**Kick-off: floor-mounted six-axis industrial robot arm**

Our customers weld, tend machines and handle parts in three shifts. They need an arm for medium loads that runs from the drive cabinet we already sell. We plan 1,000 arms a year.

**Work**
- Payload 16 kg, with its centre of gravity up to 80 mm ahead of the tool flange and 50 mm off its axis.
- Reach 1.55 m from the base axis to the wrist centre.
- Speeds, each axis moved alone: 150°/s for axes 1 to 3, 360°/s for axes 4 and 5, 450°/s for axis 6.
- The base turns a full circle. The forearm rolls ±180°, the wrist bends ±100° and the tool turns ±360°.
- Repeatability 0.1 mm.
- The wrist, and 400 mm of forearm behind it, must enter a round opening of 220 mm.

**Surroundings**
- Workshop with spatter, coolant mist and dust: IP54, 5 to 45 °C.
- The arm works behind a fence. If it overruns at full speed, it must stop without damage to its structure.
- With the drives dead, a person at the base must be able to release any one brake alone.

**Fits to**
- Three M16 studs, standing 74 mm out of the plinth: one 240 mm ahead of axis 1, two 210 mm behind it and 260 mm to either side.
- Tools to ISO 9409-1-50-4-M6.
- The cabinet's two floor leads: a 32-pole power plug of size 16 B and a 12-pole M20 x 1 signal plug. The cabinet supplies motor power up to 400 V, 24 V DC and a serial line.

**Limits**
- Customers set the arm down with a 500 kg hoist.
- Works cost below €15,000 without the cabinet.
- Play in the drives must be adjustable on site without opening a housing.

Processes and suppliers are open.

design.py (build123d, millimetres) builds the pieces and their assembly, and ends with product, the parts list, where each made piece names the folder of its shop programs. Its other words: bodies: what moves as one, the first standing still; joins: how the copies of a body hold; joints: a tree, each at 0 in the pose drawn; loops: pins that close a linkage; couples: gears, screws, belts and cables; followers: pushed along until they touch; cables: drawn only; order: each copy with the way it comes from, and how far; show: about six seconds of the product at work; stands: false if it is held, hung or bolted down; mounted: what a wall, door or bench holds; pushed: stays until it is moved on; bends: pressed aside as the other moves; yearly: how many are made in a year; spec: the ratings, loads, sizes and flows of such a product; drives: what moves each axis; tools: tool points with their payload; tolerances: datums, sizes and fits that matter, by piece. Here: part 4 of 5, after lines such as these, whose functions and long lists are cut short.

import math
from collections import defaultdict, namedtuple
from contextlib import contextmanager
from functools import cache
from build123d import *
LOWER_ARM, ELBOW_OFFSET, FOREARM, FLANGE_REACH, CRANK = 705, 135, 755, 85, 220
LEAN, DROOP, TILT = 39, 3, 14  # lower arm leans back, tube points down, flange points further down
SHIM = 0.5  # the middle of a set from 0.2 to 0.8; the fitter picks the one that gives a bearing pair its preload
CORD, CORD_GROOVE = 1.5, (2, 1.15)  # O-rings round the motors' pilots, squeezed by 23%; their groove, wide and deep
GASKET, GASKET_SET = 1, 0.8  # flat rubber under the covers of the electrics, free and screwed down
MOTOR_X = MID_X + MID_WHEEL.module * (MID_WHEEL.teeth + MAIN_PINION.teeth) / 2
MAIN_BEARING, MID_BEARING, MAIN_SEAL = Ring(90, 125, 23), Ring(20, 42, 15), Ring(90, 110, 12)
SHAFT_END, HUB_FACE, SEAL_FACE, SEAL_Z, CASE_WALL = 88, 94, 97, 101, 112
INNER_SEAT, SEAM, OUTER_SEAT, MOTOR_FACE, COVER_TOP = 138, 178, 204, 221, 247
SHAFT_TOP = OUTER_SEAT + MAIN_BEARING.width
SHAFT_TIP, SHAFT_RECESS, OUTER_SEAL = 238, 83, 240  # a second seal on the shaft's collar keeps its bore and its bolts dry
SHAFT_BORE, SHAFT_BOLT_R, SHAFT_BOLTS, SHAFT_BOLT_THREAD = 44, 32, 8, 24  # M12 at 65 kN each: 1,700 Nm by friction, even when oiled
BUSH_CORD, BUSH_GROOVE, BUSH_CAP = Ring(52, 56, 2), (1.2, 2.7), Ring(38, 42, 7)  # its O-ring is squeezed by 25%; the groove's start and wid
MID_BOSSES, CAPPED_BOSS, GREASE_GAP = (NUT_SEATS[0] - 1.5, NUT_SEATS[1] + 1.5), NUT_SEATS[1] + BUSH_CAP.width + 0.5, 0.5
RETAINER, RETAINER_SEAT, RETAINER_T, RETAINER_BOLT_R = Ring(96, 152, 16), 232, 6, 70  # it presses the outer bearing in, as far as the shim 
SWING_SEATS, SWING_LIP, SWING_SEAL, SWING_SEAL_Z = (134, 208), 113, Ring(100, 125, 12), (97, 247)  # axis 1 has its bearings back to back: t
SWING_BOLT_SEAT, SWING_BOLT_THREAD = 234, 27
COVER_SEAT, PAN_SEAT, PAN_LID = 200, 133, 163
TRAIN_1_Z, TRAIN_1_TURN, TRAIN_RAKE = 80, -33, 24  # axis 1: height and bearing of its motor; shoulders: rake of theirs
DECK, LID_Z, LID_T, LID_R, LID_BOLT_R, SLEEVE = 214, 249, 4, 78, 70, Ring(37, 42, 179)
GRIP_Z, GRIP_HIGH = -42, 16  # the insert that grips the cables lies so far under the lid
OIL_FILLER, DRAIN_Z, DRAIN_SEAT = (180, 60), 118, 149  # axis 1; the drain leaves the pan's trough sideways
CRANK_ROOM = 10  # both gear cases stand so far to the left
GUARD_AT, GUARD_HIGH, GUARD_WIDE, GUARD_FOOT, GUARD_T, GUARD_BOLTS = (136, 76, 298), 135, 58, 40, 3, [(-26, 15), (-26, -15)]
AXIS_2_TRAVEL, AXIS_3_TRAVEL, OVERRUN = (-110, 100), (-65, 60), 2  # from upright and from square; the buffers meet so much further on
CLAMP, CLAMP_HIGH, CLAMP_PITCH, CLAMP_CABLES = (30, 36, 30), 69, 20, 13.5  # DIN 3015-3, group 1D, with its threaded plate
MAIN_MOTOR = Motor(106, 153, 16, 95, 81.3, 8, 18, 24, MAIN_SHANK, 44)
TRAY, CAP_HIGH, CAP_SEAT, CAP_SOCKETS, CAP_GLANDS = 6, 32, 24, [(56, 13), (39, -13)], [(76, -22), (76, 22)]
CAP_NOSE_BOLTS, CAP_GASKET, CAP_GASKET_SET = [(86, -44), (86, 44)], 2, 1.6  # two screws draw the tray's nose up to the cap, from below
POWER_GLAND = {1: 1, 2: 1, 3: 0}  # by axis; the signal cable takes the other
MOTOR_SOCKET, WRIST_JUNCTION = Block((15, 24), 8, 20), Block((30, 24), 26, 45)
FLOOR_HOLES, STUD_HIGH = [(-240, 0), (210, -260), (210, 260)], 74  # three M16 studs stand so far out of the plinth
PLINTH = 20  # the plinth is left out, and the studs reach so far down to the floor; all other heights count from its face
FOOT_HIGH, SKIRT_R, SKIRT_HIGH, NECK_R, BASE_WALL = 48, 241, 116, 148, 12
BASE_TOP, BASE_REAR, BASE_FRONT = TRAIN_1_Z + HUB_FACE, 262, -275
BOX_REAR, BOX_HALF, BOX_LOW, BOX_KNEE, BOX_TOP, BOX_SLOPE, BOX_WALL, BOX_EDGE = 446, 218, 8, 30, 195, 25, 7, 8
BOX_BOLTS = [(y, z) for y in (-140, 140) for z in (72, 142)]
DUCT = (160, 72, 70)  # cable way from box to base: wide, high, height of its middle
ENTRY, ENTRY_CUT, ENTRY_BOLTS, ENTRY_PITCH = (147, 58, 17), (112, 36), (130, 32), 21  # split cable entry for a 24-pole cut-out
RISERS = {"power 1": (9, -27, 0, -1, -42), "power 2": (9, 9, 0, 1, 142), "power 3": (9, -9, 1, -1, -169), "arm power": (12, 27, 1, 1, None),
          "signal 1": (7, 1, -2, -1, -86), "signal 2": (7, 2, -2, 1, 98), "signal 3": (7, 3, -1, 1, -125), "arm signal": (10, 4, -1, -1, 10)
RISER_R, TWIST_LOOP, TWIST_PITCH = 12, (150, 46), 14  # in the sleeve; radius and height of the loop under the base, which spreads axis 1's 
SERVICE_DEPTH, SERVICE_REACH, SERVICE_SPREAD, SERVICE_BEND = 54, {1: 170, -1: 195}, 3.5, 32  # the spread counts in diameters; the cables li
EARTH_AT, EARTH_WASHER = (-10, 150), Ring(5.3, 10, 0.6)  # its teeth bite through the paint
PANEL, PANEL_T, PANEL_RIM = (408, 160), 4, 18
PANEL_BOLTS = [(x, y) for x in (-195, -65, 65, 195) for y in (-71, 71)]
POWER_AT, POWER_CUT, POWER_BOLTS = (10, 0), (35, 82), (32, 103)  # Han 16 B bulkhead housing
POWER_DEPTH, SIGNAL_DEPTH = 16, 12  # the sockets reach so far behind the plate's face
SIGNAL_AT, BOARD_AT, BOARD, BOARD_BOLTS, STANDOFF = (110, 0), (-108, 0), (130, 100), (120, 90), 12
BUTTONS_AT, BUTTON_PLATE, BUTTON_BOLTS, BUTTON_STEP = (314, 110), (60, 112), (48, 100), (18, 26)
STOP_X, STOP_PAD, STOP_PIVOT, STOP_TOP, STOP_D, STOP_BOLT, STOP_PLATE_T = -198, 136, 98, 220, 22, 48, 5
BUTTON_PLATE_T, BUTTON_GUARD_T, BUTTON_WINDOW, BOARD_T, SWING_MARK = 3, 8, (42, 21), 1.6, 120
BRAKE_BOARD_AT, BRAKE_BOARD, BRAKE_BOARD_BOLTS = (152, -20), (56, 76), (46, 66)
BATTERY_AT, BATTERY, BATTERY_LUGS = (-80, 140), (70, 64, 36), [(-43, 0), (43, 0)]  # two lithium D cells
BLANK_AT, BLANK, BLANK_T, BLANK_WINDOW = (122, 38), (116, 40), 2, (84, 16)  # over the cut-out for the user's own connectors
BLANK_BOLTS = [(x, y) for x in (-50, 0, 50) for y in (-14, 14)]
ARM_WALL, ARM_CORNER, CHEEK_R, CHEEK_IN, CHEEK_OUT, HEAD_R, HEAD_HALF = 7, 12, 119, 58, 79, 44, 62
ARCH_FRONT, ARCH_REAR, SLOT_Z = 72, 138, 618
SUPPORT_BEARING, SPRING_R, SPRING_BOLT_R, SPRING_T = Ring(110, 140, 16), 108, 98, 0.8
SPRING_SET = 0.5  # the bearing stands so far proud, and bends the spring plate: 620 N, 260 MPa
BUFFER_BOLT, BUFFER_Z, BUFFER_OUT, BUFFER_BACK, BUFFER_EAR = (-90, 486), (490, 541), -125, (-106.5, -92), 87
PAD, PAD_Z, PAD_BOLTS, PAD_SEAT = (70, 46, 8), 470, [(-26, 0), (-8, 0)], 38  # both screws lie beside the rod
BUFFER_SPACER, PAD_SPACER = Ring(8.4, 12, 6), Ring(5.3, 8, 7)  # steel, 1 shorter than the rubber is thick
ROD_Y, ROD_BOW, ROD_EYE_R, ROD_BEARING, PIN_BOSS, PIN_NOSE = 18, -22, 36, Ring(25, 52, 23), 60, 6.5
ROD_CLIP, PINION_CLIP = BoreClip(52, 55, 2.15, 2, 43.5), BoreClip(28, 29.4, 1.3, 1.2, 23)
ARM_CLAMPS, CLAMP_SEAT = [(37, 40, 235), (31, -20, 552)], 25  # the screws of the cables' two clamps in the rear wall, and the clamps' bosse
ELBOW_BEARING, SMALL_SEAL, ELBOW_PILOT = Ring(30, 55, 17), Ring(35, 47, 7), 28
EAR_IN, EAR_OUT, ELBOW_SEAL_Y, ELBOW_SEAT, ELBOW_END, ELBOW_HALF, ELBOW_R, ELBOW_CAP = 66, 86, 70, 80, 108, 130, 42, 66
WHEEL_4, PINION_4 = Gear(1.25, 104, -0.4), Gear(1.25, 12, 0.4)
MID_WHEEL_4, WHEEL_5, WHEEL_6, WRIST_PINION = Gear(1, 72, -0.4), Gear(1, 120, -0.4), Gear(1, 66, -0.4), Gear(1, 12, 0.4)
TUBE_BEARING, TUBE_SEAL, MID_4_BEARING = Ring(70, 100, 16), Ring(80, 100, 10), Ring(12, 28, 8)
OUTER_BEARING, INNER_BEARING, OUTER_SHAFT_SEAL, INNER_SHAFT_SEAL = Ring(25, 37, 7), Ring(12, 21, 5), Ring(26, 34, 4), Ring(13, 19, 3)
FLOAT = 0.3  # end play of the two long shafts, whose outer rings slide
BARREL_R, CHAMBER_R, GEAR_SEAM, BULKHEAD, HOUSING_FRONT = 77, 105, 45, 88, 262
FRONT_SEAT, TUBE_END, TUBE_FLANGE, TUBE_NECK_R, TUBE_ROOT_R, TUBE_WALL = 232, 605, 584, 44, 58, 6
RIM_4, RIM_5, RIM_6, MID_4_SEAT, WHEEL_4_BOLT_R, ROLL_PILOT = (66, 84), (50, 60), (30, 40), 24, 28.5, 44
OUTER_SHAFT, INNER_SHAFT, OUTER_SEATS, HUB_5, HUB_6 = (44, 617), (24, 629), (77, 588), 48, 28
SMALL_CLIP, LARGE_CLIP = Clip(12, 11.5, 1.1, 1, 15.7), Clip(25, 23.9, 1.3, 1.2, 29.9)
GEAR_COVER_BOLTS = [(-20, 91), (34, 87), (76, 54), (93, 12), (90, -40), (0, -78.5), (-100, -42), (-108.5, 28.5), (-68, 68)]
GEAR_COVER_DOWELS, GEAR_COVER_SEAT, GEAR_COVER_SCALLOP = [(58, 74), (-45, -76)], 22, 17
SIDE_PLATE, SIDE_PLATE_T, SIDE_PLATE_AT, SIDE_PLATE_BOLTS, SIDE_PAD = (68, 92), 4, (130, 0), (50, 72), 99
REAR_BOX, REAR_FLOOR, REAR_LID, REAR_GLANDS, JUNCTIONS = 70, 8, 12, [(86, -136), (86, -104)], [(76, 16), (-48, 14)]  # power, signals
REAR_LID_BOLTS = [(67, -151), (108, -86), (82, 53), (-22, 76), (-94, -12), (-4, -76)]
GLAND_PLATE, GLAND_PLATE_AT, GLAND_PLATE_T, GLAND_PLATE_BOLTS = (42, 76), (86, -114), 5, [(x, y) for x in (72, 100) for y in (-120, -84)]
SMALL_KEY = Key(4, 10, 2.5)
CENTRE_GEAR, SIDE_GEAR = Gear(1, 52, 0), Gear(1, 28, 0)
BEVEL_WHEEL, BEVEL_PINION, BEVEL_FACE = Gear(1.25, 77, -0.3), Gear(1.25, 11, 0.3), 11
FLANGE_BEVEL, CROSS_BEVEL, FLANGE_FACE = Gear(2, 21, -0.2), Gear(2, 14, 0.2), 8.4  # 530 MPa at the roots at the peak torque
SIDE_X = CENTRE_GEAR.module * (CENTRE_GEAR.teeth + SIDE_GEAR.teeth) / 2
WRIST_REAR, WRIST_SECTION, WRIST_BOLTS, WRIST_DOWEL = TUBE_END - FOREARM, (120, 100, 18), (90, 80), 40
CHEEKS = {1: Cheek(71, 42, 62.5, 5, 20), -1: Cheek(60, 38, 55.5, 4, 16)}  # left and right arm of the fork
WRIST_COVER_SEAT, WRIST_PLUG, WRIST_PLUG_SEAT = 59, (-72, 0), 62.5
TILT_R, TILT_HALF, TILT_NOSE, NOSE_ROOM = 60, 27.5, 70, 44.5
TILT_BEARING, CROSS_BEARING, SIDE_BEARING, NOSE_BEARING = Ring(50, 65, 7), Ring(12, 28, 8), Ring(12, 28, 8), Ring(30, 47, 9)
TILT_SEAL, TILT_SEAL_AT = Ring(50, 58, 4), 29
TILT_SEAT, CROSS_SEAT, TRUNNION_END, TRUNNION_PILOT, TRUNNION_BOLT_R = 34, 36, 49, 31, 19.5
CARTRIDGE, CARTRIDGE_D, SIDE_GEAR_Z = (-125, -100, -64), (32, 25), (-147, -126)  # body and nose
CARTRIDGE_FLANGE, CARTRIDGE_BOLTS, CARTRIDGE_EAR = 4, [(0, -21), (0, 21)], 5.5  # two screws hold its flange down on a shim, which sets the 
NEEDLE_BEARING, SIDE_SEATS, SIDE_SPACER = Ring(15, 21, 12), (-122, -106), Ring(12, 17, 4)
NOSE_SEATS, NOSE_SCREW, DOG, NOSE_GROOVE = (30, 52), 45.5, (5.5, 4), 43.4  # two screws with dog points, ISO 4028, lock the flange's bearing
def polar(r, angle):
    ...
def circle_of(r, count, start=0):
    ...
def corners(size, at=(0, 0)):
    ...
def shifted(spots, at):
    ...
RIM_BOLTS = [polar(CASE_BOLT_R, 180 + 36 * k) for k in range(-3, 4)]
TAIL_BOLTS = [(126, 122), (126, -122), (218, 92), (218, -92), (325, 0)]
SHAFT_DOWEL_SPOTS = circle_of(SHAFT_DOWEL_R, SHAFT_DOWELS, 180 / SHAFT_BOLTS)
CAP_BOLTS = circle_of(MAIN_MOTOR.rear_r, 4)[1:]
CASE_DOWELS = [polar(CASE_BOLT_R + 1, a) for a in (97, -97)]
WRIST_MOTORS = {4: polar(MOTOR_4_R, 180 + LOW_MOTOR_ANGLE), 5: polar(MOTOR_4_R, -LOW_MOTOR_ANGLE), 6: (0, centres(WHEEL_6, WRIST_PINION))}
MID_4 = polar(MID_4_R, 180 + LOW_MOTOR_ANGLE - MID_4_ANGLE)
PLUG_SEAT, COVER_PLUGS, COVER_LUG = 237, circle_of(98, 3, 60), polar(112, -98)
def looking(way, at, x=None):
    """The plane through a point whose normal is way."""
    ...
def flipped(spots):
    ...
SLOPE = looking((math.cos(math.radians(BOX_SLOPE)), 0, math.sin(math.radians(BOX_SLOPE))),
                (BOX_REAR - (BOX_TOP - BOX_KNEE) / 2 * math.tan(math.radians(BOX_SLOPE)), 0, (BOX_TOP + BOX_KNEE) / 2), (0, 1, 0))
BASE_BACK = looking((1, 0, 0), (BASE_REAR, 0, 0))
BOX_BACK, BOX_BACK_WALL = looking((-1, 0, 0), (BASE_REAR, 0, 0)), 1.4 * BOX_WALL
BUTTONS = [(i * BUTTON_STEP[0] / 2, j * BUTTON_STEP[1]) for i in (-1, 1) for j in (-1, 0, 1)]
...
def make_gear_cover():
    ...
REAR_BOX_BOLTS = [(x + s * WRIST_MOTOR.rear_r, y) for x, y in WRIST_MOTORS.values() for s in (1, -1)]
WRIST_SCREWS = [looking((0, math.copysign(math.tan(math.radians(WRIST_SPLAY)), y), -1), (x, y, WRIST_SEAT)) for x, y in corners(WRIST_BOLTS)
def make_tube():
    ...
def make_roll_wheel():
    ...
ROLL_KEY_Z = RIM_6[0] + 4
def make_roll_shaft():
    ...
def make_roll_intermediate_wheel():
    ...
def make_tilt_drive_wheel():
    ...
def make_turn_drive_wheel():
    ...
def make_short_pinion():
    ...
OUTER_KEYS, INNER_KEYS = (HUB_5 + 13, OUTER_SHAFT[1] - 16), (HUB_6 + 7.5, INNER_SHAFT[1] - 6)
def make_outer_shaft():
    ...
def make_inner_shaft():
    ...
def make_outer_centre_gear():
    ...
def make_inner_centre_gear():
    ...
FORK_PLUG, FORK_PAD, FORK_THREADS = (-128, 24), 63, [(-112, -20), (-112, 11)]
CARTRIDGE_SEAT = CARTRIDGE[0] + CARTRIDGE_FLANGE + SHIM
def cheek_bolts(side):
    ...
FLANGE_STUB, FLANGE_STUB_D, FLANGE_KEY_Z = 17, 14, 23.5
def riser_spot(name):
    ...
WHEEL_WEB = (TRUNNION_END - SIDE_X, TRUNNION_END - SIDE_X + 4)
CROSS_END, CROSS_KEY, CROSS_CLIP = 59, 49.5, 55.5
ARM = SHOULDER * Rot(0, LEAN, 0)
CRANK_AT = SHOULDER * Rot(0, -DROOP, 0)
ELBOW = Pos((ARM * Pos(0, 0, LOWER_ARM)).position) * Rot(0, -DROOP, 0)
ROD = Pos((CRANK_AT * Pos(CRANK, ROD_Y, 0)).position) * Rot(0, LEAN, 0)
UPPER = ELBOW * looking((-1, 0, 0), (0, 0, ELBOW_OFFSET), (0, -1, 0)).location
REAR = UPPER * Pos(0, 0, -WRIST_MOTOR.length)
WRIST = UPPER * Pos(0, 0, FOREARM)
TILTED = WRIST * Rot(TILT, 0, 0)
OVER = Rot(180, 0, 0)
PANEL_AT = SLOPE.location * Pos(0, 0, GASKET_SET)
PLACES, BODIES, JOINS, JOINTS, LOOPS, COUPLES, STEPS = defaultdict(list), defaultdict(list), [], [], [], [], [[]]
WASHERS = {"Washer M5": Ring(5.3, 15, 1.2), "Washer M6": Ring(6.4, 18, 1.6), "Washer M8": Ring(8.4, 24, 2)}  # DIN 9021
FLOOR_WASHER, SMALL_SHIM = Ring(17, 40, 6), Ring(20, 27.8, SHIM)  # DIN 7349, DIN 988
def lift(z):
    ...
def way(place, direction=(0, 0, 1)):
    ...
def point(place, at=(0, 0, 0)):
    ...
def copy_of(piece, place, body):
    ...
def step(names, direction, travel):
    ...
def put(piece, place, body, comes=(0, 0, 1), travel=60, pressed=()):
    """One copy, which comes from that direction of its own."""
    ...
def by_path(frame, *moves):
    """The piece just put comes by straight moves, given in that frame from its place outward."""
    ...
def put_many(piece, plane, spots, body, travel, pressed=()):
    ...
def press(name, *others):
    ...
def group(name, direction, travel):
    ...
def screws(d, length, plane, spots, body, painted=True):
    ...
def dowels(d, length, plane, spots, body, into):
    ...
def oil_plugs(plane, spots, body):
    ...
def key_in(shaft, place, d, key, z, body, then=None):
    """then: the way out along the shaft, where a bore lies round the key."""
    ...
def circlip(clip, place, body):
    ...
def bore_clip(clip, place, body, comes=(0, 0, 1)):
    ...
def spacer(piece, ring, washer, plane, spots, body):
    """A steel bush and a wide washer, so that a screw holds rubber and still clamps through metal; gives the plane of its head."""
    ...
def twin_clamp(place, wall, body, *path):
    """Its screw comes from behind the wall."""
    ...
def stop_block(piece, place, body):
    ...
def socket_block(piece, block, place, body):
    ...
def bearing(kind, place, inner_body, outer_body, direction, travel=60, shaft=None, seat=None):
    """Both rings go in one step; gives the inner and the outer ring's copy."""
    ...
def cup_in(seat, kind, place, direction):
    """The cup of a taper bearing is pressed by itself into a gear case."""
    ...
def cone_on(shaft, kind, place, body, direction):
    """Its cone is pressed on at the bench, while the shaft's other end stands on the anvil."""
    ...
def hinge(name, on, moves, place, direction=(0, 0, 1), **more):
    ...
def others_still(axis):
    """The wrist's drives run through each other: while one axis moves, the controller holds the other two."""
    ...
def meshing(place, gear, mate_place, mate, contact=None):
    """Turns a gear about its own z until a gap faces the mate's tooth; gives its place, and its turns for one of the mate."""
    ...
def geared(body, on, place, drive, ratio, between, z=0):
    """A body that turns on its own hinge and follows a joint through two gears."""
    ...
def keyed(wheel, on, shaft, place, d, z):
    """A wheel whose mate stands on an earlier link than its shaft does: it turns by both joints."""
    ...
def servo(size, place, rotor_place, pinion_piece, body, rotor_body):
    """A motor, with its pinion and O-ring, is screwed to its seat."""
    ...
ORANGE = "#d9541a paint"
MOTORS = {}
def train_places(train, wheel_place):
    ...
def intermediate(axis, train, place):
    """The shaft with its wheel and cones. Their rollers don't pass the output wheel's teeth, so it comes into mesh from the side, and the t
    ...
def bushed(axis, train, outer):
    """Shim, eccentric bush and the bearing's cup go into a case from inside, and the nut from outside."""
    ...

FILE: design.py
def main_motor(axis, train, rotor_place, ratio, wheel):
    place, body = train * Pos(MOTOR_X, 0, MOTOR_FACE), f"rotor {axis}"
    housing, rotor, gear = servo("Main", place, rotor_place, "Main pinion", "frame", body)
    geared(body, "frame", rotor_place, f"intermediate {axis}", ratio, [gear, wheel], 60)
    MOTORS[axis] = [housing, rotor]
    rear = place * lift(MAIN_MOTOR.length)
    with group(f"tray {axis}", way(rear), 40):  # it belongs to the harness, whose plugs are fitted behind its glands; it lifts off the motor with them
        put("Cap tray", rear, "frame")
        put("Tray O-ring", rear * lift(CORD_GROOVE[1] - CORD / 2), "frame", (0, 0, -1), 10)
        put_many("Motor gland", rear * OVER, flipped(CAP_GLANDS), "frame", 20)
        for k, spot in enumerate(CAP_SOCKETS):
            socket_block("Motor power socket" if k == POWER_GLAND[axis] else "Motor signal socket", MOTOR_SOCKET, rear * Pos(*spot, TRAY) * Rot(0, 0, 180 * k), "frame")
    put("Cap gasket", rear * lift(TRAY), "frame", travel=30)
    put("Motor cap", rear * lift(TRAY + CAP_GASKET_SET), "frame")
    screws(5, 40, rear * lift(TRAY + CAP_GASKET_SET + CAP_SEAT), CAP_BOLTS, "frame")
    screws(5, 20, rear * OVER, CAP_NOSE_BOLTS, "frame")


def shoulder(axis, train, link, link_copy, body, joint):
    """Gear train, cover and motor of one shoulder, all from outside."""
    out, mid_body = way(train), f"intermediate {axis}"
    wheel_place = link * Pos(0, -CRANK_ROOM) * arm_side(1 if axis == 2 else -1).location * lift(-1)
    shaft_place, ratio, rotor_place, first = train_places(train, wheel_place)
    dowels(8, 20, wheel_place * lift(SHAFT_END), SHAFT_DOWEL_SPOTS, body, link_copy)
    put("Main seal", train * lift(SEAL_Z), "frame", travel=90, pressed=["Frame-1"])
    inner = train * lift(INNER_SEAT - MAIN_BEARING.width)
    cup_in("Frame-1", "Main", inner, out)
    bushed(axis, train, False)
    with group(f"train {axis}", out, 130):
        wheel = put("Output wheel", wheel_place, body)
        cone_on(wheel, "Main", inner, body, way(train, (0, 0, -1)))
        shaft, mid_wheel = intermediate(axis, train, shaft_place)
    screws(12, 160, wheel_place * lift(SHAFT_TOP), circle_of(SHAFT_BOLT_R, SHAFT_BOLTS), body, False)
    dowels(8, 20, train * lift(SEAM), CASE_DOWELS, "frame", "Frame-1")
    with group(f"cover {axis}", out, 80):
        cover = put("Shoulder cover", train, "frame")
        bushed(axis, train, True)
    screws(8, 35, train * lift(COVER_SEAT + 2), RIM_BOLTS, "frame")
    screws(8, 30, train * lift(COVER_SEAT - 5), TAIL_BOLTS, "frame")
    bearing("Main", train * lift(OUTER_SEAT), body, "frame", out, shaft=wheel, seat=cover)
    put("Main shim", train * lift(RETAINER_SEAT), "frame", travel=20)
    with group(f"retainer {axis}", out, 30):
        retainer = put("Bearing retainer", train, "frame")
        put("Main seal", train * lift(OUTER_SEAL) * OVER, "frame", travel=30, pressed=[retainer])
    screws(5, 16, train * lift(RETAINER_SEAT + SHIM + RETAINER_T), circle_of(RETAINER_BOLT_R, 6), "frame", False)
    put("Shoulder disc", train, "frame", travel=20, pressed=[cover])
    put("Bush cap", train * Pos(*BUSH_AT, CAPPED_BOSS - BUSH_CAP.width), "frame", travel=15, pressed=[cover])  # once the play is set
    oil_plugs(train * lift(PLUG_SEAT), COVER_PLUGS, "frame")
    geared(mid_body, "frame", shaft_place, joint, ratio * (1 if axis == 2 else -1), [shaft, wheel], 170)
    main_motor(axis, train, rotor_place, first, mid_wheel)

def base_and_frame():
    here, up, down = Location(), [0, 0, 1], [0, 0, -1]
    step([copy_of("Floor stud", Pos(x, y, -PLINTH), "base") for x, y in FLOOR_HOLES], None, 0)
    base = put("Base", here, "base", travel=100)
    put_many("Floor washer", lift(FOOT_HIGH - 1), FLOOR_HOLES, "base", 100)
    put_many("Floor nut", lift(FOOT_HIGH - 1 + FLOOR_WASHER.width), FLOOR_HOLES, "base", 120)
    hinge("axis 1", "base", "frame", lift(TRAIN_1_Z + 170), range=[-180, 180])
    pin = put("Stop pin", Pos(STOP_X, 0, STOP_PIVOT), "stop pin", travel=70)
    put("Spring pin", looking((-1, 0, 0), (STOP_X + 19.5, 0, STOP_PIVOT)).location, "base", travel=40, pressed=[base])
    hinge("stop pin", "base", "stop pin", Pos(STOP_X, 0, STOP_PIVOT), (1, 0, 0), range=[-15, 15], holds_by=["Stop boot-1", "Stop plate-1"])
    put("Stop plate", Pos(STOP_X, 0, STOP_PAD), "base", travel=100)
    screws(8, 16, Pos(STOP_X, 0, STOP_PAD + STOP_PLATE_T), [(0, STOP_BOLT), (0, -STOP_BOLT)], "base", False)
    put("Stop boot", Pos(STOP_X, 0, STOP_PAD + STOP_PLATE_T), "stop pin", travel=90, pressed=[pin])
    wheel_place = lift(TRAIN_1_Z)
    shaft_place, ratio, rotor_place, first = train_places(TRAIN_1, wheel_place)
    dowels(8, 20, wheel_place * lift(SHAFT_END), SHAFT_DOWEL_SPOTS, "base", base)
    with group("gear unit", up, 120):
        frame = put("Frame", here, "frame")
        put("Grease nipple", NIPPLE.location, "frame", travel=15)
        put("Grease ring", TRAIN_1 * lift(SWING_SEATS[1]), "frame", travel=50)
        upper, _ = bearing("Main", TRAIN_1 * lift(SWING_SEATS[1]), "base", "frame", up, 70, seat=frame)
        bushed(1, TRAIN_1, True)
        with group("train 1", down, 130):
            wheel = put("Swing wheel", wheel_place, "base", pressed=[upper])
            shaft, mid_wheel = intermediate(1, TRAIN_1, shaft_place)
        dowels(8, 20, TRAIN_1 * lift(SEAM) * OVER, CASE_DOWELS, "frame", frame)
        with group("pan", down, 110):
            pan = put("Gear pan", TRAIN_1, "frame")
            oil_plugs(TRAIN_1 * DRAIN.location, [(0, 0)], "frame")
            bushed(1, TRAIN_1, False)
        screws(8, 60, TRAIN_1 * lift(PAN_SEAT) * OVER, RIM_BOLTS, "frame")
        screws(8, 30, TRAIN_1 * lift(PAN_LID) * OVER, TAIL_BOLTS, "frame")
        bearing("Main", TRAIN_1 * lift(SWING_SEATS[0] - MAIN_BEARING.width), "base", "frame", down, 60, wheel, pan)
        put("Seal ring", wheel_place, "base", (0, 0, -1), 30, [wheel])
        put("Swing seal", TRAIN_1 * lift(SWING_SEAL_Z[0]), "frame", (0, 0, -1), 30, [pan])
    put("Swing shim", wheel_place * lift(SHAFT_TOP), "base", travel=30)
    put("Clamp ring", wheel_place, "base", travel=30)
    screws(12, 170, wheel_place * lift(SWING_BOLT_SEAT), circle_of(SHAFT_BOLT_R, SHAFT_BOLTS), "base", False)
    put("Swing seal", TRAIN_1 * lift(SWING_SEAL_Z[1]) * OVER, "frame", (0, 0, -1), 20, [frame])
    lid = put("Sleeve lid", TRAIN_1 * lift(LID_Z), "frame", travel=30)
    screws(6, 12, TRAIN_1 * lift(LID_Z + LID_T), LID_BOLTS, "frame")
    sleeve = put("Cable sleeve", TRAIN_1 * lift(LID_Z), "frame", travel=190, pressed=[lid])
    put("Cable grip", lift(TRAIN_1_Z + LID_Z + GRIP_Z), "frame", pressed=[sleeve])
    oil_plugs(TRAIN_1 * lift(DECK - 1), [OIL_FILLER], "frame")
    put("Cable guard", GUARD, "frame", travel=20)
    screws(5, 10, GUARD * lift(GUARD_T), GUARD_BOLTS, "frame")
    twin_clamp(GUARD * looking((-1, 0, 0), (-GUARD_T, 0, CLAMP_HIGH), (0, -1, 0)).location, GUARD_T, "frame", GUARD, (-20, 0, 0))
    geared("intermediate 1", "frame", shaft_place, "axis 1", -ratio, [shaft, wheel], 170)
    main_motor(1, TRAIN_1, rotor_place, first, mid_wheel)


def connector_box():
    inside = BASE_BACK.location * lift(BOX_BACK_WALL)
    with group("connector box", [1, 0, 0], 60):
        put("Connector box", Location(), "base")
        entry = BOX_BACK.location * Pos(0, -DUCT[2])
        put("Cable entry", entry, "base", travel=20)
        screws(5, 25, entry * lift(ENTRY[2]), corners(ENTRY_BOLTS), "base", False)
        put("Toothed washer", inside * Pos(*EARTH_AT), "base", travel=20)
        put("Earth lug", inside * Pos(*EARTH_AT, EARTH_WASHER.width), "base", travel=20)
        screws(5, 10, inside * lift(EARTH_WASHER.width + 1), [EARTH_AT], "base", False)
        put("Backup battery", inside * Pos(*BATTERY_AT), "base")
        by_path(inside, (0, -28, 5), (0, 0, 190))
        screws(5, 10, inside * Pos(*BATTERY_AT, 3), BATTERY_LUGS, "base", False)
    screws(8, 25, inside, BOX_BOLTS, "base", False)
    put("Panel gasket", SLOPE.location, "base", travel=20)
    face = PANEL_AT * lift(PANEL_T)
    with group("connector panel", way(face), 60):
        put("Connector plate", PANEL_AT, "base")
        put("Power socket", face * Pos(*POWER_AT), "base")
        screws(4, 8, face * lift(4), corners(POWER_BOLTS, POWER_AT), "base", False)
        put("Signal socket", face * Pos(*SIGNAL_AT), "base")
        put("Blanking plate", face * Pos(*BLANK_AT), "base", travel=10)
        screws(4, 6, face * Pos(*BLANK_AT, BLANK_T), BLANK_BOLTS, "base", False)
        for piece, at, bolts in (("Measurement board", BOARD_AT, BOARD_BOLTS), ("Brake board", BRAKE_BOARD_AT, BRAKE_BOARD_BOLTS)):
            back = PANEL_AT * Pos(*at) * OVER
            put_many("Standoff", back, corners(bolts), "base", 10)
            put(piece, back * lift(STANDOFF), "base", travel=20)
            screws(3, 8, back * lift(STANDOFF + BOARD_T), corners(bolts), "base", False)
    screws(5, 16, face, PANEL_BOLTS, "base")
    top = Pos(*BUTTONS_AT, BOX_TOP + 2)
    put("Button plate", top, "base", travel=5)
    put_many("Brake button", top * lift(BUTTON_PLATE_T), BUTTONS, "base", 20)
    put("Button guard", top * lift(BUTTON_PLATE_T), "base", travel=10)
    screws(4, 20, top * lift(BUTTON_PLATE_T + BUTTON_GUARD_T), corners(BUTTON_BOLTS), "base", False)


def lower_arm():
    left = arm_side(-CHEEK_OUT).location
    hinge("axis 2", "frame", "lower arm", SHOULDER * Pos(0, 170), (0, 1, 0), range=[end - LEAN for end in AXIS_2_TRAVEL])
    hinge("crank", "frame", "crank", SHOULDER * Pos(0, -170), (0, 1, 0))
    for seat in BLOCK_SEATS:
        stop_block("Shoulder buffer", seat.location, "frame")
    with group("lower arm", way(ARM), 330):
        arm = put("Lower arm", ARM, "lower arm")
        for x, y, z in ARM_CLAMPS:
            out = [(0, 0, SLOT_Z - z), (80, 0, 0)] if z > PAD_Z else [(0, 0, -z - 150)]  # by the slot, or between the cheeks
            twin_clamp(ARM * looking((-1, 0, 0), (CLAMP_SEAT, y, z), (0, 0, 1)).location, x - CLAMP_SEAT, "lower arm", ARM, (-10, -y, 0), *out)
        crank = copy_of("Crank", CRANK_AT, "crank")
        STEPS[-1].append({"put": [crank], "path": [[0, 47, 0], [-380 * v for v in way(ARM)]]})
        bearing("Support", ARM * left * lift(SPRING_SET - SUPPORT_BEARING.width), "crank", "lower arm", way(ARM * left), 40, crank)
        put("Spring plate", ARM * left, "lower arm", travel=30)
        screws(6, 10, ARM * left * lift(SPRING_T), circle_of(SPRING_BOLT_R, 12, 15), "lower arm")
    shoulder(2, TRAIN_2, ARM, arm, "lower arm", "axis 2")
    shoulder(3, TRAIN_3, CRANK_AT, crank, "crank", "crank")
    put("Buffer", ARM, "lower arm", (-1, 0, 0))
    for side in (1, -1):
        plane, spots = on_side(side * (BUFFER_EAR - 7), [BUFFER_BOLT])
        screws(8, 20, spacer("Buffer spacer", BUFFER_SPACER, "Washer M8", ARM * plane.location, spots, "lower arm"), spots, "lower arm", False)
    pad = ARM * looking((1, 0, 0), (PAD_SEAT, 0, PAD_Z)).location
    put("Stop pad", pad, "lower arm", travel=20)
    screws(5, 16, spacer("Pad spacer", PAD_SPACER, "Washer M5", pad, PAD_BOLTS, "lower arm"), PAD_BOLTS, "lower arm", False)
    stop_block("Lever buffer", ARM * LEVER_SEAT.location, "lower arm")
    put("Slot grommet", ARM * Plane.YZ.location, "lower arm", travel=20, pressed=[arm])


# The wrist's gears, set from the tilt housing's bevel wheel back to the centre gears, and from there to the flange.
def across(frame, side, x=0):
    return frame * looking((side, 0, 0), (side * x, 0, 0)).location


def bevel_contact(side):
    return (WRIST * Pos(side * (SIDE_X + BEVEL_PINION.module * BEVEL_PINION.teeth / 2), 0, -BEVEL_WHEEL.module * BEVEL_WHEEL.teeth / 2)).position


# Axis 5 is set from its bevel wheel back to the centre gears, which stand tooth behind tooth so that the wrist slides on; axis 6 from there to the flange.
GEAR_MIDDLE = lift(-sum(SIDE_GEAR_Z) / 2)
TILT_BEVEL_AT = across(TILTED, -1, SIDE_X)
SHAFT_5_AT, BEVEL_RATIO_5 = meshing(WRIST * Pos(-SIDE_X, 0) * OVER, BEVEL_PINION, TILT_BEVEL_AT, BEVEL_WHEEL, bevel_contact(-1))
CENTRE_AT, CENTRE_RATIO_5 = meshing(UPPER, CENTRE_GEAR, SHAFT_5_AT, SIDE_GEAR)
GEAR_6_AT, SIDE_RATIO_6 = meshing(WRIST * Pos(SIDE_X, 0, sum(SIDE_GEAR_Z) / 2), SIDE_GEAR, CENTRE_AT, CENTRE_GEAR)
SHAFT_6_AT = GEAR_6_AT * OVER * GEAR_MIDDLE.inverse()
TURN_BEVEL_AT, WHEEL_RATIO_6 = meshing(across(TILTED, 1, SIDE_X), BEVEL_WHEEL, SHAFT_6_AT, BEVEL_PINION, bevel_contact(1))
CROSS_AT = TURN_BEVEL_AT * lift(-SIDE_X)
FLANGE_AT, FLANGE_RATIO = meshing(TILTED, FLANGE_BEVEL, CROSS_AT * OVER, CROSS_BEVEL, (TILTED * Pos(-FLANGE_BEVEL.teeth, 0, CROSS_BEVEL.teeth)).position)


def upper_arm():
    ahead, back, arm = way(UPPER), way(UPPER, (0, 0, -1)), "arm housing"
    roll_at, roll_ratio = meshing(UPPER * Pos(*MID_4), PINION_4, UPPER, WHEEL_4)
    hinge("axis 3", "lower arm", arm, ELBOW, (0, 1, 0), range=[LEAN + DROOP + end for end in AXIS_3_TRAVEL])
    hinge("axis 4", arm, "tube", UPPER * lift(170), range=[-200, 200], after=others_still(4))
    with group("upper arm", way(ELBOW), 150):
        housing = put("Arm housing", UPPER, arm)
        front, _ = bearing("Tube", UPPER * lift(FRONT_SEAT), "tube", arm, ahead, seat=housing)
        put("Tube seal", UPPER * lift(HOUSING_FRONT - 2) * OVER, arm, (0, 0, -1), 20, [housing])
        tube = put("Tube", UPPER, "tube", travel=190, pressed=[front])
        put("Tube shim", UPPER * lift(BULKHEAD + TUBE_BEARING.width), arm, (0, 0, -1), 70)
        bearing("Tube", UPPER * lift(BULKHEAD), "tube", arm, back, 70, tube, housing)
        bearing("Small", UPPER * Pos(*MID_4, BULKHEAD), "intermediate 4", arm, back, 70, seat=housing)
        wheel_4 = put("Roll wheel", UPPER, "tube", (0, 0, -1))
        screws(6, 25, UPPER * lift(RIM_4[0] + 7) * OVER, circle_of(WHEEL_4_BOLT_R, 6), "tube", False)
        with group("outer shaft unit", back, 600):
            outer = put("Outer shaft", CENTRE_AT, "outer shaft")
            put("Outer shaft seal", UPPER * lift(OUTER_SEATS[0] + 0.5 + OUTER_SHAFT_SEAL.width) * OVER, "tube", travel=50, pressed=[wheel_4])
            bearing("Outer shaft", UPPER * lift(OUTER_SEATS[0] - OUTER_BEARING.width), "outer shaft", "tube", back, 40, outer)
            key_in(outer, CENTRE_AT, OUTER_BEARING.bore, SMALL_KEY, OUTER_KEYS[0], "outer shaft")
            wheel_5 = put("Tilt drive wheel", CENTRE_AT, "tilt drive wheel", (0, 0, -1))
            circlip(LARGE_CLIP, CENTRE_AT * lift(HUB_5) * OVER, "outer shaft")
        put("Outer shaft seal", UPPER * lift(OUTER_SEATS[1] - FLOAT - 0.5 - OUTER_SHAFT_SEAL.width), "tube", travel=40, pressed=[tube])
        bearing("Outer shaft", UPPER * lift(OUTER_SEATS[1]), "outer shaft", "tube", ahead, 40, outer)
        key_in(outer, CENTRE_AT, OUTER_BEARING.bore, SMALL_KEY, OUTER_KEYS[1], "outer shaft", then=30)
        centre_5 = put("Outer centre gear", CENTRE_AT, "outer shaft", pressed=[outer])
        with group("inner shaft unit", back, 620):
            inner = put("Inner shaft", CENTRE_AT, "inner shaft")
            put("Inner shaft seal", UPPER * lift(OUTER_SHAFT[0] + INNER_BEARING.width + 0.5 + INNER_SHAFT_SEAL.width) * OVER, "outer shaft", travel=40, pressed=[outer])
            bearing("Inner shaft", UPPER * lift(OUTER_SHAFT[0]), "inner shaft", "outer shaft", back, 40, inner)
            key_in(inner, CENTRE_AT, INNER_BEARING.bore, SMALL_KEY, INNER_KEYS[0], "inner shaft")
            wheel_6 = put("Turn drive wheel", CENTRE_AT, "turn drive wheel", (0, 0, -1))
            circlip(SMALL_CLIP, CENTRE_AT * lift(HUB_6) * OVER, "inner shaft")
        put("Inner shaft seal", UPPER * lift(OUTER_SHAFT[1] - INNER_BEARING.width - FLOAT - 0.5 - INNER_SHAFT_SEAL.width), "outer shaft", travel=30, pressed=[outer])
        bearing("Inner shaft", UPPER * lift(OUTER_SHAFT[1] - INNER_BEARING.width), "inner shaft", "outer shaft", ahead, 30, inner)
        key_in(inner, CENTRE_AT, INNER_BEARING.bore, SMALL_KEY, INNER_KEYS[1], "inner shaft")
        centre_6 = put("Inner centre gear", CENTRE_AT, "inner shaft", pressed=[inner])
        with group("intermediate 4 unit", back, 90):
            roll = put("Roll shaft", roll_at, "intermediate 4")
            key_in(roll, roll_at, MID_4_BEARING.bore, SMALL_KEY, ROLL_KEY_Z, "intermediate 4")
            mid_wheel = put("Roll intermediate wheel", roll_at, "intermediate 4", (0, 0, -1), pressed=[roll])
            _, cup = bearing("Small", UPPER * Pos(*MID_4, MID_4_SEAT - MID_4_BEARING.width), "intermediate 4", arm, back, 20, roll)
        geared("intermediate 4", arm, roll_at, "axis 4", roll_ratio, [roll, wheel_4], 56)
        dowels(6, 16, UPPER * lift(GEAR_SEAM) * OVER, flipped(GEAR_COVER_DOWELS), arm, housing)
        put("Small shim", UPPER * Pos(*MID_4, MID_4_SEAT - MID_4_BEARING.width) * OVER, arm, travel=10)
        put("Gear cover", UPPER, arm, (0, 0, -1), pressed=[cup])
        screws(6, 35, UPPER * lift(GEAR_COVER_SEAT) * OVER, flipped(GEAR_COVER_BOLTS), arm)
        oil_plugs(UPPER * lift(3) * OVER, flipped(GEAR_COVER_PLUGS), arm)
        keyed("tilt drive wheel", arm, "outer shaft", CENTRE_AT, OUTER_BEARING.bore, OUTER_KEYS[0])
        keyed("turn drive wheel", arm, "inner shaft", CENTRE_AT, INNER_BEARING.bore, INNER_KEYS[0])
        for axis, piece, mate_at, mate, drive, wheel in ((4, "Short pinion", roll_at, MID_WHEEL_4, "intermediate 4", mid_wheel),
                                                         (5, "Long pinion", CENTRE_AT, WHEEL_5, "tilt drive wheel", wheel_5),
                                                         (6, "Short pinion", CENTRE_AT, WHEEL_6, "turn drive wheel", wheel_6)):
            place = UPPER * Pos(*WRIST_MOTORS[axis]) * OVER
            rotor_at, ratio = meshing(place, WRIST_PINION, mate_at, mate)
            *MOTORS[axis], gear = servo("Wrist", place, rotor_at, piece, arm, f"rotor {axis}")
            geared(f"rotor {axis}", arm, rotor_at, drive, ratio, [gear, wheel], 60)
        plate = UPPER * looking((1, 0, 0), (SIDE_PAD, SIDE_PLATE_AT[1], SIDE_PLATE_AT[0]), (0, 0, 1)).location
        put("Side plate", plate, arm, travel=20)
        screws(5, 12, plate * lift(SIDE_PLATE_T), corners(SIDE_PLATE_BOLTS), arm)
    for side in (1, -1):
        at = ARM * lift(LOWER_ARM) * arm_side(side).location * lift(-1)
        shaft = put("Elbow shaft", at, "lower arm", travel=110, pressed=["Lower arm-1"])
        screws(12, 90, at * lift(ELBOW_END), [(0, 0)], "lower arm", False)
        put("Small seal", at * lift(ELBOW_SEAL_Y), arm, travel=70, pressed=[housing])
        bearing("Elbow", at * lift(ELBOW_SEAT), "lower arm", arm, way(at), 60, seat=housing)  # its cone slides, so that the nut sets the preload
        put("Lock nut", at * lift(ELBOW_SEAT + ELBOW_BEARING.width), "lower arm", travel=45)
        put("Elbow cap", at, arm, travel=20, pressed=[housing])
    return {5: centre_5, 6: centre_6}


def parallel_rod():
    hinge("rod", "crank", "rod", ROD, (0, 1, 0))
    LOOPS.append({"between": ["arm housing", "rod"], "at": point(ROD, (0, 0, LOWER_ARM)), "axis": [0, 1, 0]})
    ends = [(ROD * lift(z) * arm_side(side).location * lift(-1 - ROD_BEARING.width / 2), body, link) for z, side, body, link in ((0, -1, "crank", "Crank-1"), (LOWER_ARM, 1, "arm housing", "Arm housing-1"))]
    with group("rod", way(ROD, (1, 0, 0)), 120):
        rod = put("Rod", ROD, "rod")
        rings = [bearing("Rod", at, body, "rod", way(at), 30, seat=rod)[0] for at, body, _ in ends]
        for at, *_ in ends:
            bore_clip(ROD_CLIP, at * lift(ROD_BEARING.width), "rod")
    STEPS[-1][-1]["turn"] = {"at": point(ROD, (0, 0, LOWER_ARM / 2)), "axis": way(ROD, (1, 0, 0)), "angle": 1}  # its eyes swing sideways onto the two bosses
    for (at, body, link), ring in zip(ends, rings):
        put("Rod pin", at, body, (0, 0, -1), 90, [ring, link])
        put("Pin washer", at * lift(ROD_BEARING.width + PIN_BOSS), body, travel=10)
        screws(8, 16, at * lift(ROD_BEARING.width + PIN_BOSS + 4), [(0, 0)], body, False)


def rear_box():
    arm = "arm housing"
    put("Rear box", REAR, arm, (0, 0, -1))
    screws(5, 16, REAR * lift(-REAR_FLOOR) * OVER, flipped(REAR_BOX_BOLTS), arm, False)
    put("Gland plate", REAR, arm, travel=15)
    screws(4, 12, REAR * lift(GLAND_PLATE_T), GLAND_PLATE_BOLTS, arm)
    put_many("Harness gland", REAR * lift(GLAND_PLATE_T), REAR_GLANDS, arm, 15)
    for piece, spot in zip(("Wrist power junction", "Wrist signal junction"), JUNCTIONS):
        socket_block(piece, WRIST_JUNCTION, REAR * Pos(*spot, -REAR_FLOOR) * OVER, arm)
    put("Lid gasket", REAR * lift(-REAR_BOX - GASKET), arm, (0, 0, -1), 20)
    put("Rear lid", REAR * lift(-REAR_BOX - GASKET_SET), arm, (0, 0, -1))
    screws(5, 16, REAR * lift(-REAR_BOX - GASKET_SET - 5) * OVER, flipped(REAR_LID_BOLTS), arm)

def wrist(centre_gears):
    ahead, back = way(WRIST), way(WRIST, (0, 0, -1))
    hinge("axis 5", "tube", "tilt housing", WRIST, (1, 0, 0), range=[-120 - TILT, 120 - TILT], after=others_still(5))
    hinge("axis 6", "tilt housing", "flange", TILTED * lift(45), range=[-400, 400], after=others_still(6))
    dowels(6, 16, WRIST * lift(WRIST_REAR), [(0, WRIST_DOWEL), (0, -WRIST_DOWEL)], "tube", "Tube-1")
    shafts, gears = {}, {}
    with group("wrist", ahead, 60):
        fork = put("Wrist fork", WRIST, "tube")
        for axis, side, shaft_at, gear_at in ((5, -1, SHAFT_5_AT, SHAFT_5_AT * GEAR_MIDDLE), (6, 1, SHAFT_6_AT, GEAR_6_AT)):
            body, at = f"side shaft {axis}", WRIST * Pos(side * SIDE_X, 0)
            put("Cartridge shim", at * Rot(0, 0, 90 - 90 * side) * lift(CARTRIDGE_SEAT - SHIM), "tube", (0, 0, -1), 40)
            with group(body + " unit", back, 120):
                sleeve = put("Pinion cartridge", at, "tube")
                rings = [bearing("Pinion", at * lift(SIDE_SEATS[1] - k * SIDE_BEARING.width), body, "tube", back, 30)[0] for k in (1, 2)]
                bore_clip(PINION_CLIP, at * lift(SIDE_SEATS[0] - PINION_CLIP.thick), "tube", (0, 0, -1))
                put("Needle bearing", at * lift(CARTRIDGE[2] - NEEDLE_BEARING.width), "tube", travel=20, pressed=[sleeve])
                shafts[axis] = put("Bevel pinion shaft", shaft_at, body, (0, 0, -1), 90, rings)
                put("Pinion spacer", at * lift(SIDE_GEAR_Z[1]), body, (0, 0, -1), 30)
                key_in(shafts[axis], shaft_at, SIDE_BEARING.bore, SMALL_KEY, -sum(SIDE_GEAR_Z) / 2, body)
                gears[axis] = copy_of("Side gear", gear_at, body)
                step([gears[axis]], back, 30)
                press(gears[axis], shafts[axis])
            screws(4, 16, at * lift(CARTRIDGE[0]) * OVER, CARTRIDGE_BOLTS, "tube", False)
        with group("tilt unit", way(TILTED), 150):  # the flange's bearings are pressed in at the bench, with the housing's back on the anvil
            tilt = put("Tilt housing", TILTED, "tilt housing")
            with group("flange unit", way(TILTED), 80):
                flange, inward = put("Tool flange", FLANGE_AT, "flange"), way(TILTED, (0, 0, -1))
                put("Small seal", TILTED * lift(TILT_NOSE - 0.5) * OVER, "tilt housing", pressed=[tilt])
                bearing("Flange", TILTED * lift(NOSE_SEATS[1]), "flange", "tilt housing", inward, 60, flange, tilt)
                put("Flange spacer", TILTED, "flange", (0, 0, -1))
                put("Nose spacer", TILTED, "tilt housing", (0, 0, -1))
                bearing("Flange", TILTED * lift(NOSE_SEATS[0]), "flange", "tilt housing", inward, 40, flange, tilt)
                put("Flange shim", TILTED * lift(NOSE_SEATS[0] - SHIM), "flange", (0, 0, -1), 20)
                key_in(flange, FLANGE_AT, FLANGE_STUB_D, SMALL_KEY, FLANGE_KEY_Z, "flange")
                flange_bevel = put("Flange bevel", FLANGE_AT, "flange", (0, 0, -1), 30, [flange])
                put("Washer M6", TILTED * lift(FLANGE_STUB - 0.5) * OVER, "flange", travel=15)
                screws(6, 12, TILTED * lift(FLANGE_STUB - 0.5 - WASHERS["Washer M6"].width) * OVER, [(0, 0)], "flange", False)
            for side in (1, -1):
                put("Dog screw", TILTED * looking((0, side, 0), (0, side * (NOSE_GROOVE / 2 + 12), NOSE_SCREW)).location, "tilt housing", travel=40)
        cross = put("Cross bevel", CROSS_AT, "cross shaft", (0, 0, -1), 140)
        for side in (1, -1):
            at = across(TILTED, side)
            put("Tilt seal", at * lift(TILT_SEAL_AT), "tube", travel=40, pressed=[fork])
            put("Tilt shim", at * lift(TILT_SEAT - SHIM), "tube", travel=40)
            with group(f"trunnion {'left' if side > 0 else 'right'}", way(at), 50):
                trunnion = put("Trunnion", at, "tilt housing")
                bearing("Tilt", at * lift(TILT_SEAT), "tilt housing", "tube", way(at, (0, 0, -1)), 40, trunnion, fork)  # its outer ring stands free for the sleeve that presses it into the fork
                put("Small shim", at * lift(CROSS_SEAT + CROSS_BEARING.width), "tilt housing", (0, 0, -1), 30)
                bearing("Small", at * lift(CROSS_SEAT), "cross shaft", "tilt housing", way(at, (0, 0, -1)), 30, cross, trunnion)
        screws(5, 22, across(TILTED, 1, TRUNNION_END - 5.5), circle_of(TRUNNION_BOLT_R, 6), "tilt housing", False)
        tilt_wheel = put("Tilt bevel wheel", TILT_BEVEL_AT, "tilt housing", travel=30)
        screws(5, 32, TILT_BEVEL_AT * lift(WHEEL_WEB[1]), circle_of(TRUNNION_BOLT_R, 6), "tilt housing", False)
        key_in(cross, CROSS_AT, CROSS_BEARING.bore, SMALL_KEY, CROSS_KEY, "cross shaft", then=30)
        turn_wheel = put("Turn bevel wheel", TURN_BEVEL_AT, "turn bevel wheel", travel=30)
        circlip(SMALL_CLIP, CROSS_AT * lift(CROSS_CLIP), "cross shaft")
        for side, piece in ((1, "Left wrist cover"), (-1, "Right wrist cover")):
            at = WRIST * looking((side, 0, 0), (0, 0, 0), (0, 0, 1)).location
            put(piece, at, "tube", travel=20)
            screws(CHEEKS[side].bolt, 12, at * lift(WRIST_COVER_SEAT), cheek_bolts(side), "tube")
            oil_plugs(at * lift(WRIST_PLUG_SEAT), [WRIST_PLUG], "tube")
        plane, spots = flank(WRIST_SECTION[0] / 2 - 2, [FORK_PLUG])
        oil_plugs(WRIST * plane.location, spots, "tube")
    for screw in WRIST_SCREWS:
        screws(8, 30, UPPER * screw.location, [(0, 0)], "tube")
    geared("side shaft 5", "tube", SHAFT_5_AT, "axis 5", -BEVEL_RATIO_5, [shafts[5], tilt_wheel], 100)
    geared("outer shaft", "tube", CENTRE_AT, "side shaft 5", CENTRE_RATIO_5, [centre_gears[5], gears[5]], 335)
    geared("cross shaft", "tilt housing", CROSS_AT, "axis 6", -1 / FLANGE_RATIO, [cross, flange_bevel])
    keyed("turn bevel wheel", "tube", "cross shaft", CROSS_AT, CROSS_BEARING.bore, CROSS_KEY)
    geared("side shaft 6", "tube", SHAFT_6_AT, "turn bevel wheel", 1 / WHEEL_RATIO_6, [shafts[6], turn_wheel], 100)
    geared("inner shaft", "tube", CENTRE_AT, "side shaft 6", -1 / SIDE_RATIO_6, [centre_gears[6], gears[6]], 335)


base_and_frame()
connector_box()
lower_arm()
CENTRE_GEARS = upper_arm()
parallel_rod()
rear_box()
wrist(CENTRE_GEARS)


def copies(part, piece):
    return [lift(PLINTH) * place * part for place in PLACES[piece]]


# ---------------------------------------------------------------- harness
# The controller's cabinet is left out; its two floor cables end at the sockets on the connector plate.
# Rails: motor power, three phases 0 to 400 V from the cabinet's six drives, 14 A peak to each main motor and 4 A to each wrist motor, at the power socket;
#        brakes, 24 V 3.5 A from the cabinet's brake output, and brake release, 24 V 3.5 A that no stop switches off, both from the power socket to the brake board's J1;
#        measurement, 24 V 0.1 A, at the signal socket; turn counters, 7.2 V from the backup battery to the measurement board's J7, which runs the whole board while the 24 V is off.
# Motors 1 to 3: drives 1 to 3 and their brakes by a 9 mm cable each (4 x 1.5 + 2 x 0.5); resolver and thermistor to the board's J1 to J3 by a 7 mm cable each (4 pairs).
# Motors 4 to 6: drives 4 to 6 and their brakes by one 12 mm cable (12 x 0.75 + 4 x 0.5), resolvers and thermistors to J4 by one 10 mm cable (8 pairs); each parts at its own junction.
# Brakes: their cores leave the four power cables behind the power socket and run to the brake board's J2. The brake output reaches each brake through a diode of its own,
#         so a button, on its two-core lead from J3, opens one brake only and carries 0.6 A. With the cabinet dead, 24 V is brought to the power socket's release poles.
# The measurement board reports to the cabinet from J5, by RS-485 through the signal socket.
# Earth: a core to each motor, the power socket's housing to the connector plate, and a lead from it to the earth screw in the box. The cabinet fuses every rail.
# The stop buttons are on the cabinet and the pendant: they open both motor contactors, and the brakes close.
CABLES = []


def cable(d, finish, *legs):
    """Straight runs through (body, place, points), each corner bent at 3.3 diameters."""
    stops = [(body, Vector(point(place, p))) for body, place, points in legs for p in points]
    runs = [(b - a).normalized() for (_, a), (_, b) in zip(stops, stops[1:])]
    through = [(*stops[0], runs[0])]
    for (body, corner), before, after in zip(stops[1:], runs, runs[1:]):
        cut = 3.3 * d * math.tan(math.radians(before.get_angle(after)) / 2)
        through += [(body, corner - before * cut, before)] * (cut > 0.5) + [(body, corner + after * cut, after)]
    through.append((*stops[-1], runs[-1]))
    CABLES.append({"d": d, "finish": finish, "through": [[body, [round(v, 2) for v in at], [round(v, 4) for v in run]] for body, at, run in through]})


BOARD_FACE, POWER_FACE, SIGNAL_FACE = -STANDOFF - BOARD_T, PANEL_T - POWER_DEPTH, PANEL_T - SIGNAL_DEPTH
BOARD_PLUGS = {1: (48, 9), 2: (48, 30), 3: (48, -30), 4: (48, -10), 5: (10, 36), 7: (-54, -12)}  # by their numbers, from the board's middle
BRAKE_PLUGS = {1: (0, -29), 2: (0, 5), 3: (0, 29)}


def riser(name, top):
    """From its plug behind the panel, in a service loop to one side of the box, through the entry, in a loose turn under the base and up the sleeve to that height."""
    d, pole, lane, row, _ = RISERS[name]
    (x, y), r, z = riser_spot(name), TWIST_LOOP[0] + lane * TWIST_PITCH, TWIST_LOOP[1] + row * TWIST_PITCH / 2
    px, py, face = (POWER_AT[0], pole, POWER_FACE) if "power" in name else (BOARD_AT[0] + BOARD_PLUGS[pole][0], BOARD_PLUGS[pole][1], BOARD_FACE)
    reach, entry_y, entry_z = math.copysign(SERVICE_REACH[row], px), lane * ENTRY_PITCH, DUCT[2] + row * ENTRY_PITCH / 2
    bend = BASE_REAR + SERVICE_BEND + 16 * (lane in (-1, 0)) + 3 * (1 + row)
    entry = [(bend, reach, entry_z - SERVICE_SPREAD * d), (bend, entry_y, entry_z), (BASE_REAR - 40, entry_y, entry_z)]
    loop = [(r, lane * ENTRY_PITCH, z), *[(*polar(r, a), z) for a in range(45, 271, 45)], (*polar(0.75 * r, 315), z), (x, y, DUCT[2] + 1.3 * (x - y))]
    return [("base", PANEL_AT, [(px, py, face), (px, py, -SERVICE_DEPTH), (reach, py + SERVICE_SPREAD * d, -SERVICE_DEPTH)]), ("base", Location(), [*entry, *loop]), ("frame", Location(), [(x, y, top)])]


def main_motor_cables(axis, train, power, signal):
    """Each route begins at the height where it bends out of the sleeve, low enough for crank and rod to pass over it."""
    end, gland = train * Pos(MOTOR_X, 0, MOTOR_FACE + MAIN_MOTOR.length), POWER_GLAND[axis]
    for name, k, (top, route, drop) in ((f"power {axis}", gland, power), (f"signal {axis}", 1 - gland, signal)):
        cable(RISERS[name][0], ORANGE, *riser(name, top), ("frame", Location(), route), ("frame", end, [(*CAP_GLANDS[k], -drop), (*CAP_GLANDS[k], TRAY)]))
        (x, y), (gland_x, gland_y), high = CAP_SOCKETS[k], CAP_GLANDS[k], TRAY + (MOTOR_SOCKET.low + MOTOR_SOCKET.high) / 2
        plug = y + math.copysign(1.5 * MOTOR_SOCKET.size[1], gland_y)
        cable(3, "black rubber", ("frame", end, [(gland_x, gland_y, TRAY), (gland_x, gland_y, high), (gland_x, 2 * gland_y, high), (x, 2 * gland_y, high), (x, plug, high)]))
        cable(5, "black rubber", ("frame", end, [(x - 6, y, TRAY + 4), (math.sqrt((MAIN_MOTOR.rear_r - 14) ** 2 - y**2), y, TRAY + 4)]))


def arm_cable(name, top, turn, inner):
    """Under the rod's path to the guard's clamp, in a loop under the rear bracket to the shoulder axis, through the lower arm's two clamps, and in a bow past the elbow; inner: 1 for the inside of the loop."""
    lane, step, side = GUARD_AT[1] - GUARD_T - CLAMP_CABLES, CLAMP_PITCH * inner, 16 * inner
    low = GUARD_AT[2] + CLAMP_HIGH - CLAMP_PITCH / 2 + step
    loop = [(*turn, top), (104 - step / 2, lane, low), (258 - step, lane, low), (258 - step, lane, 478 - step), (170, lane, 478 - step), (70, lane, 446 - step), (-28 - step, 48, 452 - step)]
    clamped = [(CLAMP_SEAT - CLAMP_CABLES, y - CLAMP_PITCH / 2 + step, z + run) for _, y, z in ARM_CLAMPS for run in (-40, 47)]
    return [*riser(name, top), ("frame", Location(), loop), ("frame", SHOULDER, [(58 - side, 43, -50 - 0.7 * side)]),
            ("lower arm", ARM, [(-30 - side, 42, 30), *clamped, (118 + 16 * inner, clamped[-1][1], SLOT_Z + 68 + 8 * inner)])]


def harness():
    main_motor_cables(1, TRAIN_1, (353, [(140, -48, 353), (140, -130, 328), (140, -262, 296), (312, -204, 276)], 60),
                      (348, [(30, -42, 348), (126, -64, 348), (126, -130, 338), (126, -248, 310), (274, -232, 290)], 70))
    main_motor_cables(2, TRAIN_2, (353, [(-36, 80, 353), (99, 92, 343), (99, 274, 343)], 90), (349, [(2, 68, 349), (111, 79, 353), (111, 294, 349)], 70))
    main_motor_cables(3, TRAIN_3, (353, [(-38, -78, 353), (99, -100, 343), (99, -294, 343)], 90), (349, [(4, -62, 349), (111, -82, 353), (111, -314, 349)], 70))
    (px, py), (sx, sy), (wide, deep), top = *JUNCTIONS, WRIST_JUNCTION.size, -REAR_FLOOR - WRIST_JUNCTION.high
    for name, start, gland, rest in (("arm power", (348, (33, 60), 1), REAR_GLANDS[0], [(*REAR_GLANDS[0], top - 2), (px + 8, py - 60, top + 7), (px + 8, py - deep / 2, top + 7)]),
                                     ("arm signal", (350, (42, 46), 0), REAR_GLANDS[1], [(*REAR_GLANDS[1], top + 10), (44, -56, top - 6), (sx + 50, sy - 6, top + 6), (sx + wide / 2, sy - 6, top + 6)])):
        cable(RISERS[name][0], ORANGE, *arm_cable(name, *start), ("arm housing", REAR, [(*gland, 44), *rest]))
    plug = lambda axis, x: (WRIST_MOTORS[axis][0] + x, WRIST_MOTORS[axis][1])
    for axis, x, start, turn in ((4, 6, (px - wide / 2, py - 8), [(0, -14)]), (5, 6, (px - 8, py - deep / 2), []), (6, 6, (px - wide / 2, py + 6), []),
                                 (4, -6, (sx - 10, sy - deep / 2), []), (5, -6, (sx + 8, sy - deep / 2), [(sx + 8, -22)]), (6, -6, (sx + wide / 2, sy + 8), [])):
        high = top + 12 if x > 0 else top + 7
        cable(4, "black rubber", ("arm housing", REAR, [*[(*p, high) for p in (start, *turn, plug(axis, x))], (*plug(axis, x), -28)]))
    link = BOARD_AT[0] + BOARD_PLUGS[5][0], BOARD_PLUGS[5][1]
    cable(6, "grey rubber", ("base", PANEL_AT, [(*SIGNAL_AT, SIGNAL_FACE), (*SIGNAL_AT, -34), (40, 54, -34), (-30, 54, -34), (*link, -34), (*link, BOARD_FACE)]))
    lug, earth = (BASE_REAR + BOX_BACK_WALL + EARTH_WASHER.width + 2.6, EARTH_AT[0] + 16, EARTH_AT[1]), (POWER_AT[0] - 12, 37)
    cable(4, "#9ab520 rubber", ("base", PANEL_AT, [(*earth, POWER_FACE), (*earth, -62)]), ("base", Location(), [(340, -70, 160), (290, -70, 182), (290, 50, 182), (lug[0], lug[1] + 44, lug[2]), lug]))
    [link], lead = shifted([BOARD_PLUGS[7]], BOARD_AT), (BASE_REAR + BOX_BACK_WALL + BATTERY[2], BATTERY_AT[0] - 24, BATTERY_AT[1] - 20)
    cable(4, "black rubber", ("base", PANEL_AT, [(*link, BOARD_FACE), (*link, -32), (-204, 10, -32), (-204, 74, -40)]), ("base", Location(), [(lead[0] + 16, -150, 176), (lead[0] + 16, lead[1], 166), (lead[0] + 16, *lead[1:]), lead]))
    supply, brakes, buttons = shifted(BRAKE_PLUGS.values(), BRAKE_BOARD_AT)
    for link, pole in ((supply, -30), (brakes, -18)):
        pole = POWER_AT[0] + 12, pole
        cable(7, "black rubber", ("base", PANEL_AT, [(*pole, POWER_FACE), (*pole, -37), (*link, -37), (*link, BOARD_FACE)]))
    for k, (x, y) in enumerate(shifted(BUTTONS, BUTTONS_AT)):
        link, high, turn = (buttons[0] + 3.2 * (k - 2.5), buttons[1]), 173 - 4 * (k % 3), 20 + 4 * k  # they loop side by side
        cable(3, "black rubber", ("base", Location(), [(x, y, BOX_TOP + BUTTON_PLATE_T - 14), (x, y, high), (x, turn, high)]),
              ("base", PANEL_AT, [(turn, 44 + 3.5 * k, -44), (link[0], 44 + 3.5 * k, -44), (*link, -44), (*link, BOARD_FACE)]))


harness()


if __name__ == "__main__":
    assembly = Compound(children=[
        *copies(make_base(), "Base"),  # Base
        *copies(make_stop_pin(), "Stop pin"),  # Stop pin
        *copies(make_stop_plate(), "Stop plate"),  # Stop plate
        *copies(make_stop_boot(), "Stop boot"),  # Stop boot
        *copies(make_frame(), "Frame"),  # Frame
        *copies(make_main_shim(), "Main shim"),  # Main shim
        *copies(make_intermediate_shaft(), "Intermediate shaft"),  # Intermediate shaft
        *copies(make_intermediate_wheel(), "Intermediate wheel"),  # Intermediate wheel
        *copies(make_output_wheel(), "Output wheel"),  # Output wheel
        *copies(make_swing_wheel(), "Swing wheel"),  # Swing wheel
        *copies(make_eccentric_bush(), "Eccentric bush"),  # Eccentric bush
        *copies(make_greased_bush(), "Greased bush"),  # Greased bush
        *copies(make_intermediate_shim(), "Intermediate shim"),  # Intermediate shim
        *copies(make_seal_ring(), "Seal ring"),  # Seal ring
        *copies(make_clamp_ring(), "Clamp ring"),  # Clamp ring
        *copies(make_swing_shim(), "Swing shim"),  # Swing shim
        *copies(make_gear_pan(), "Gear pan"),  # Gear pan
        *copies(make_sleeve_lid(), "Sleeve lid"),  # Sleeve lid
        *copies(make_cable_sleeve(), "Cable sleeve"),  # Cable sleeve
        *copies(make_cable_guard(), "Cable guard"),  # Cable guard
        *copies(make_main_pinion(), "Main pinion"),  # Main pinion
        *copies(make_cap_tray(), "Cap tray"),  # Cap tray
        *copies(make_cap_gasket(), "Cap gasket"),  # Cap gasket
        *copies(make_motor_cap(), "Motor cap"),  # Motor cap
        *copies(make_connector_box(), "Connector box"),  # Connector box
        *copies(make_panel_gasket(), "Panel gasket"),  # Panel gasket
        *copies(make_connector_plate(), "Connector plate"),  # Connector plate
        *copies(make_measurement_board(), "Measurement board"),  # Measurement board
        *copies(make_button_plate(), "Button plate"),  # Button plate
        *copies(make_button_guard(), "Button guard"),  # Button guard
        *copies(make_brake_board(), "Brake board"),  # Brake board
        *copies(make_blanking_plate(), "Blanking plate"),  # Blanking plate
        *copies(make_lower_arm(), "Lower arm"),  # Lower arm
        *copies(make_crank(), "Crank"),  # Crank
        *copies(make_spring_plate(), "Spring plate"),  # Spring plate
        *copies(make_shoulder_cover(), "Shoulder cover"),  # Shoulder cover
        *copies(make_bearing_retainer(), "Bearing retainer"),  # Bearing retainer
        *copies(make_shoulder_disc(), "Shoulder disc"),  # Shoulder disc
        *copies(make_buffer(), "Buffer"),  # Buffer
        *copies(make_stop_pad(), "Stop pad"),  # Stop pad
        *copies(make_arm_housing(), "Arm housing"),  # Arm housing
        *copies(make_tube(), "Tube"),  # Tube
        *copies(make_tube_shim(), "Tube shim"),  # Tube shim
        *copies(make_roll_wheel(), "Roll wheel"),  # Roll wheel
        *copies(make_outer_shaft(), "Outer shaft"),  # Outer shaft
        *copies(make_tilt_drive_wheel(), "Tilt drive wheel"),  # Tilt drive wheel
        *copies(make_outer_centre_gear(), "Outer centre gear"),  # Outer centre gear
        *copies(make_inner_shaft(), "Inner shaft"),  # Inner shaft
        *copies(make_turn_drive_wheel(), "Turn drive wheel"),  # Turn drive wheel
        *copies(make_inner_centre_gear(), "Inner centre gear"),  # Inner centre gear
        *copies(make_roll_shaft(), "Roll shaft"),  # Roll shaft
        *copies(make_roll_intermediate_wheel(), "Roll intermediate wheel"),  # Roll intermediate wheel
        *copies(make_gear_cover(), "Gear cover"),  # Gear cover
        *copies(make_short_pinion(), "Short pinion"),  # Short pinion
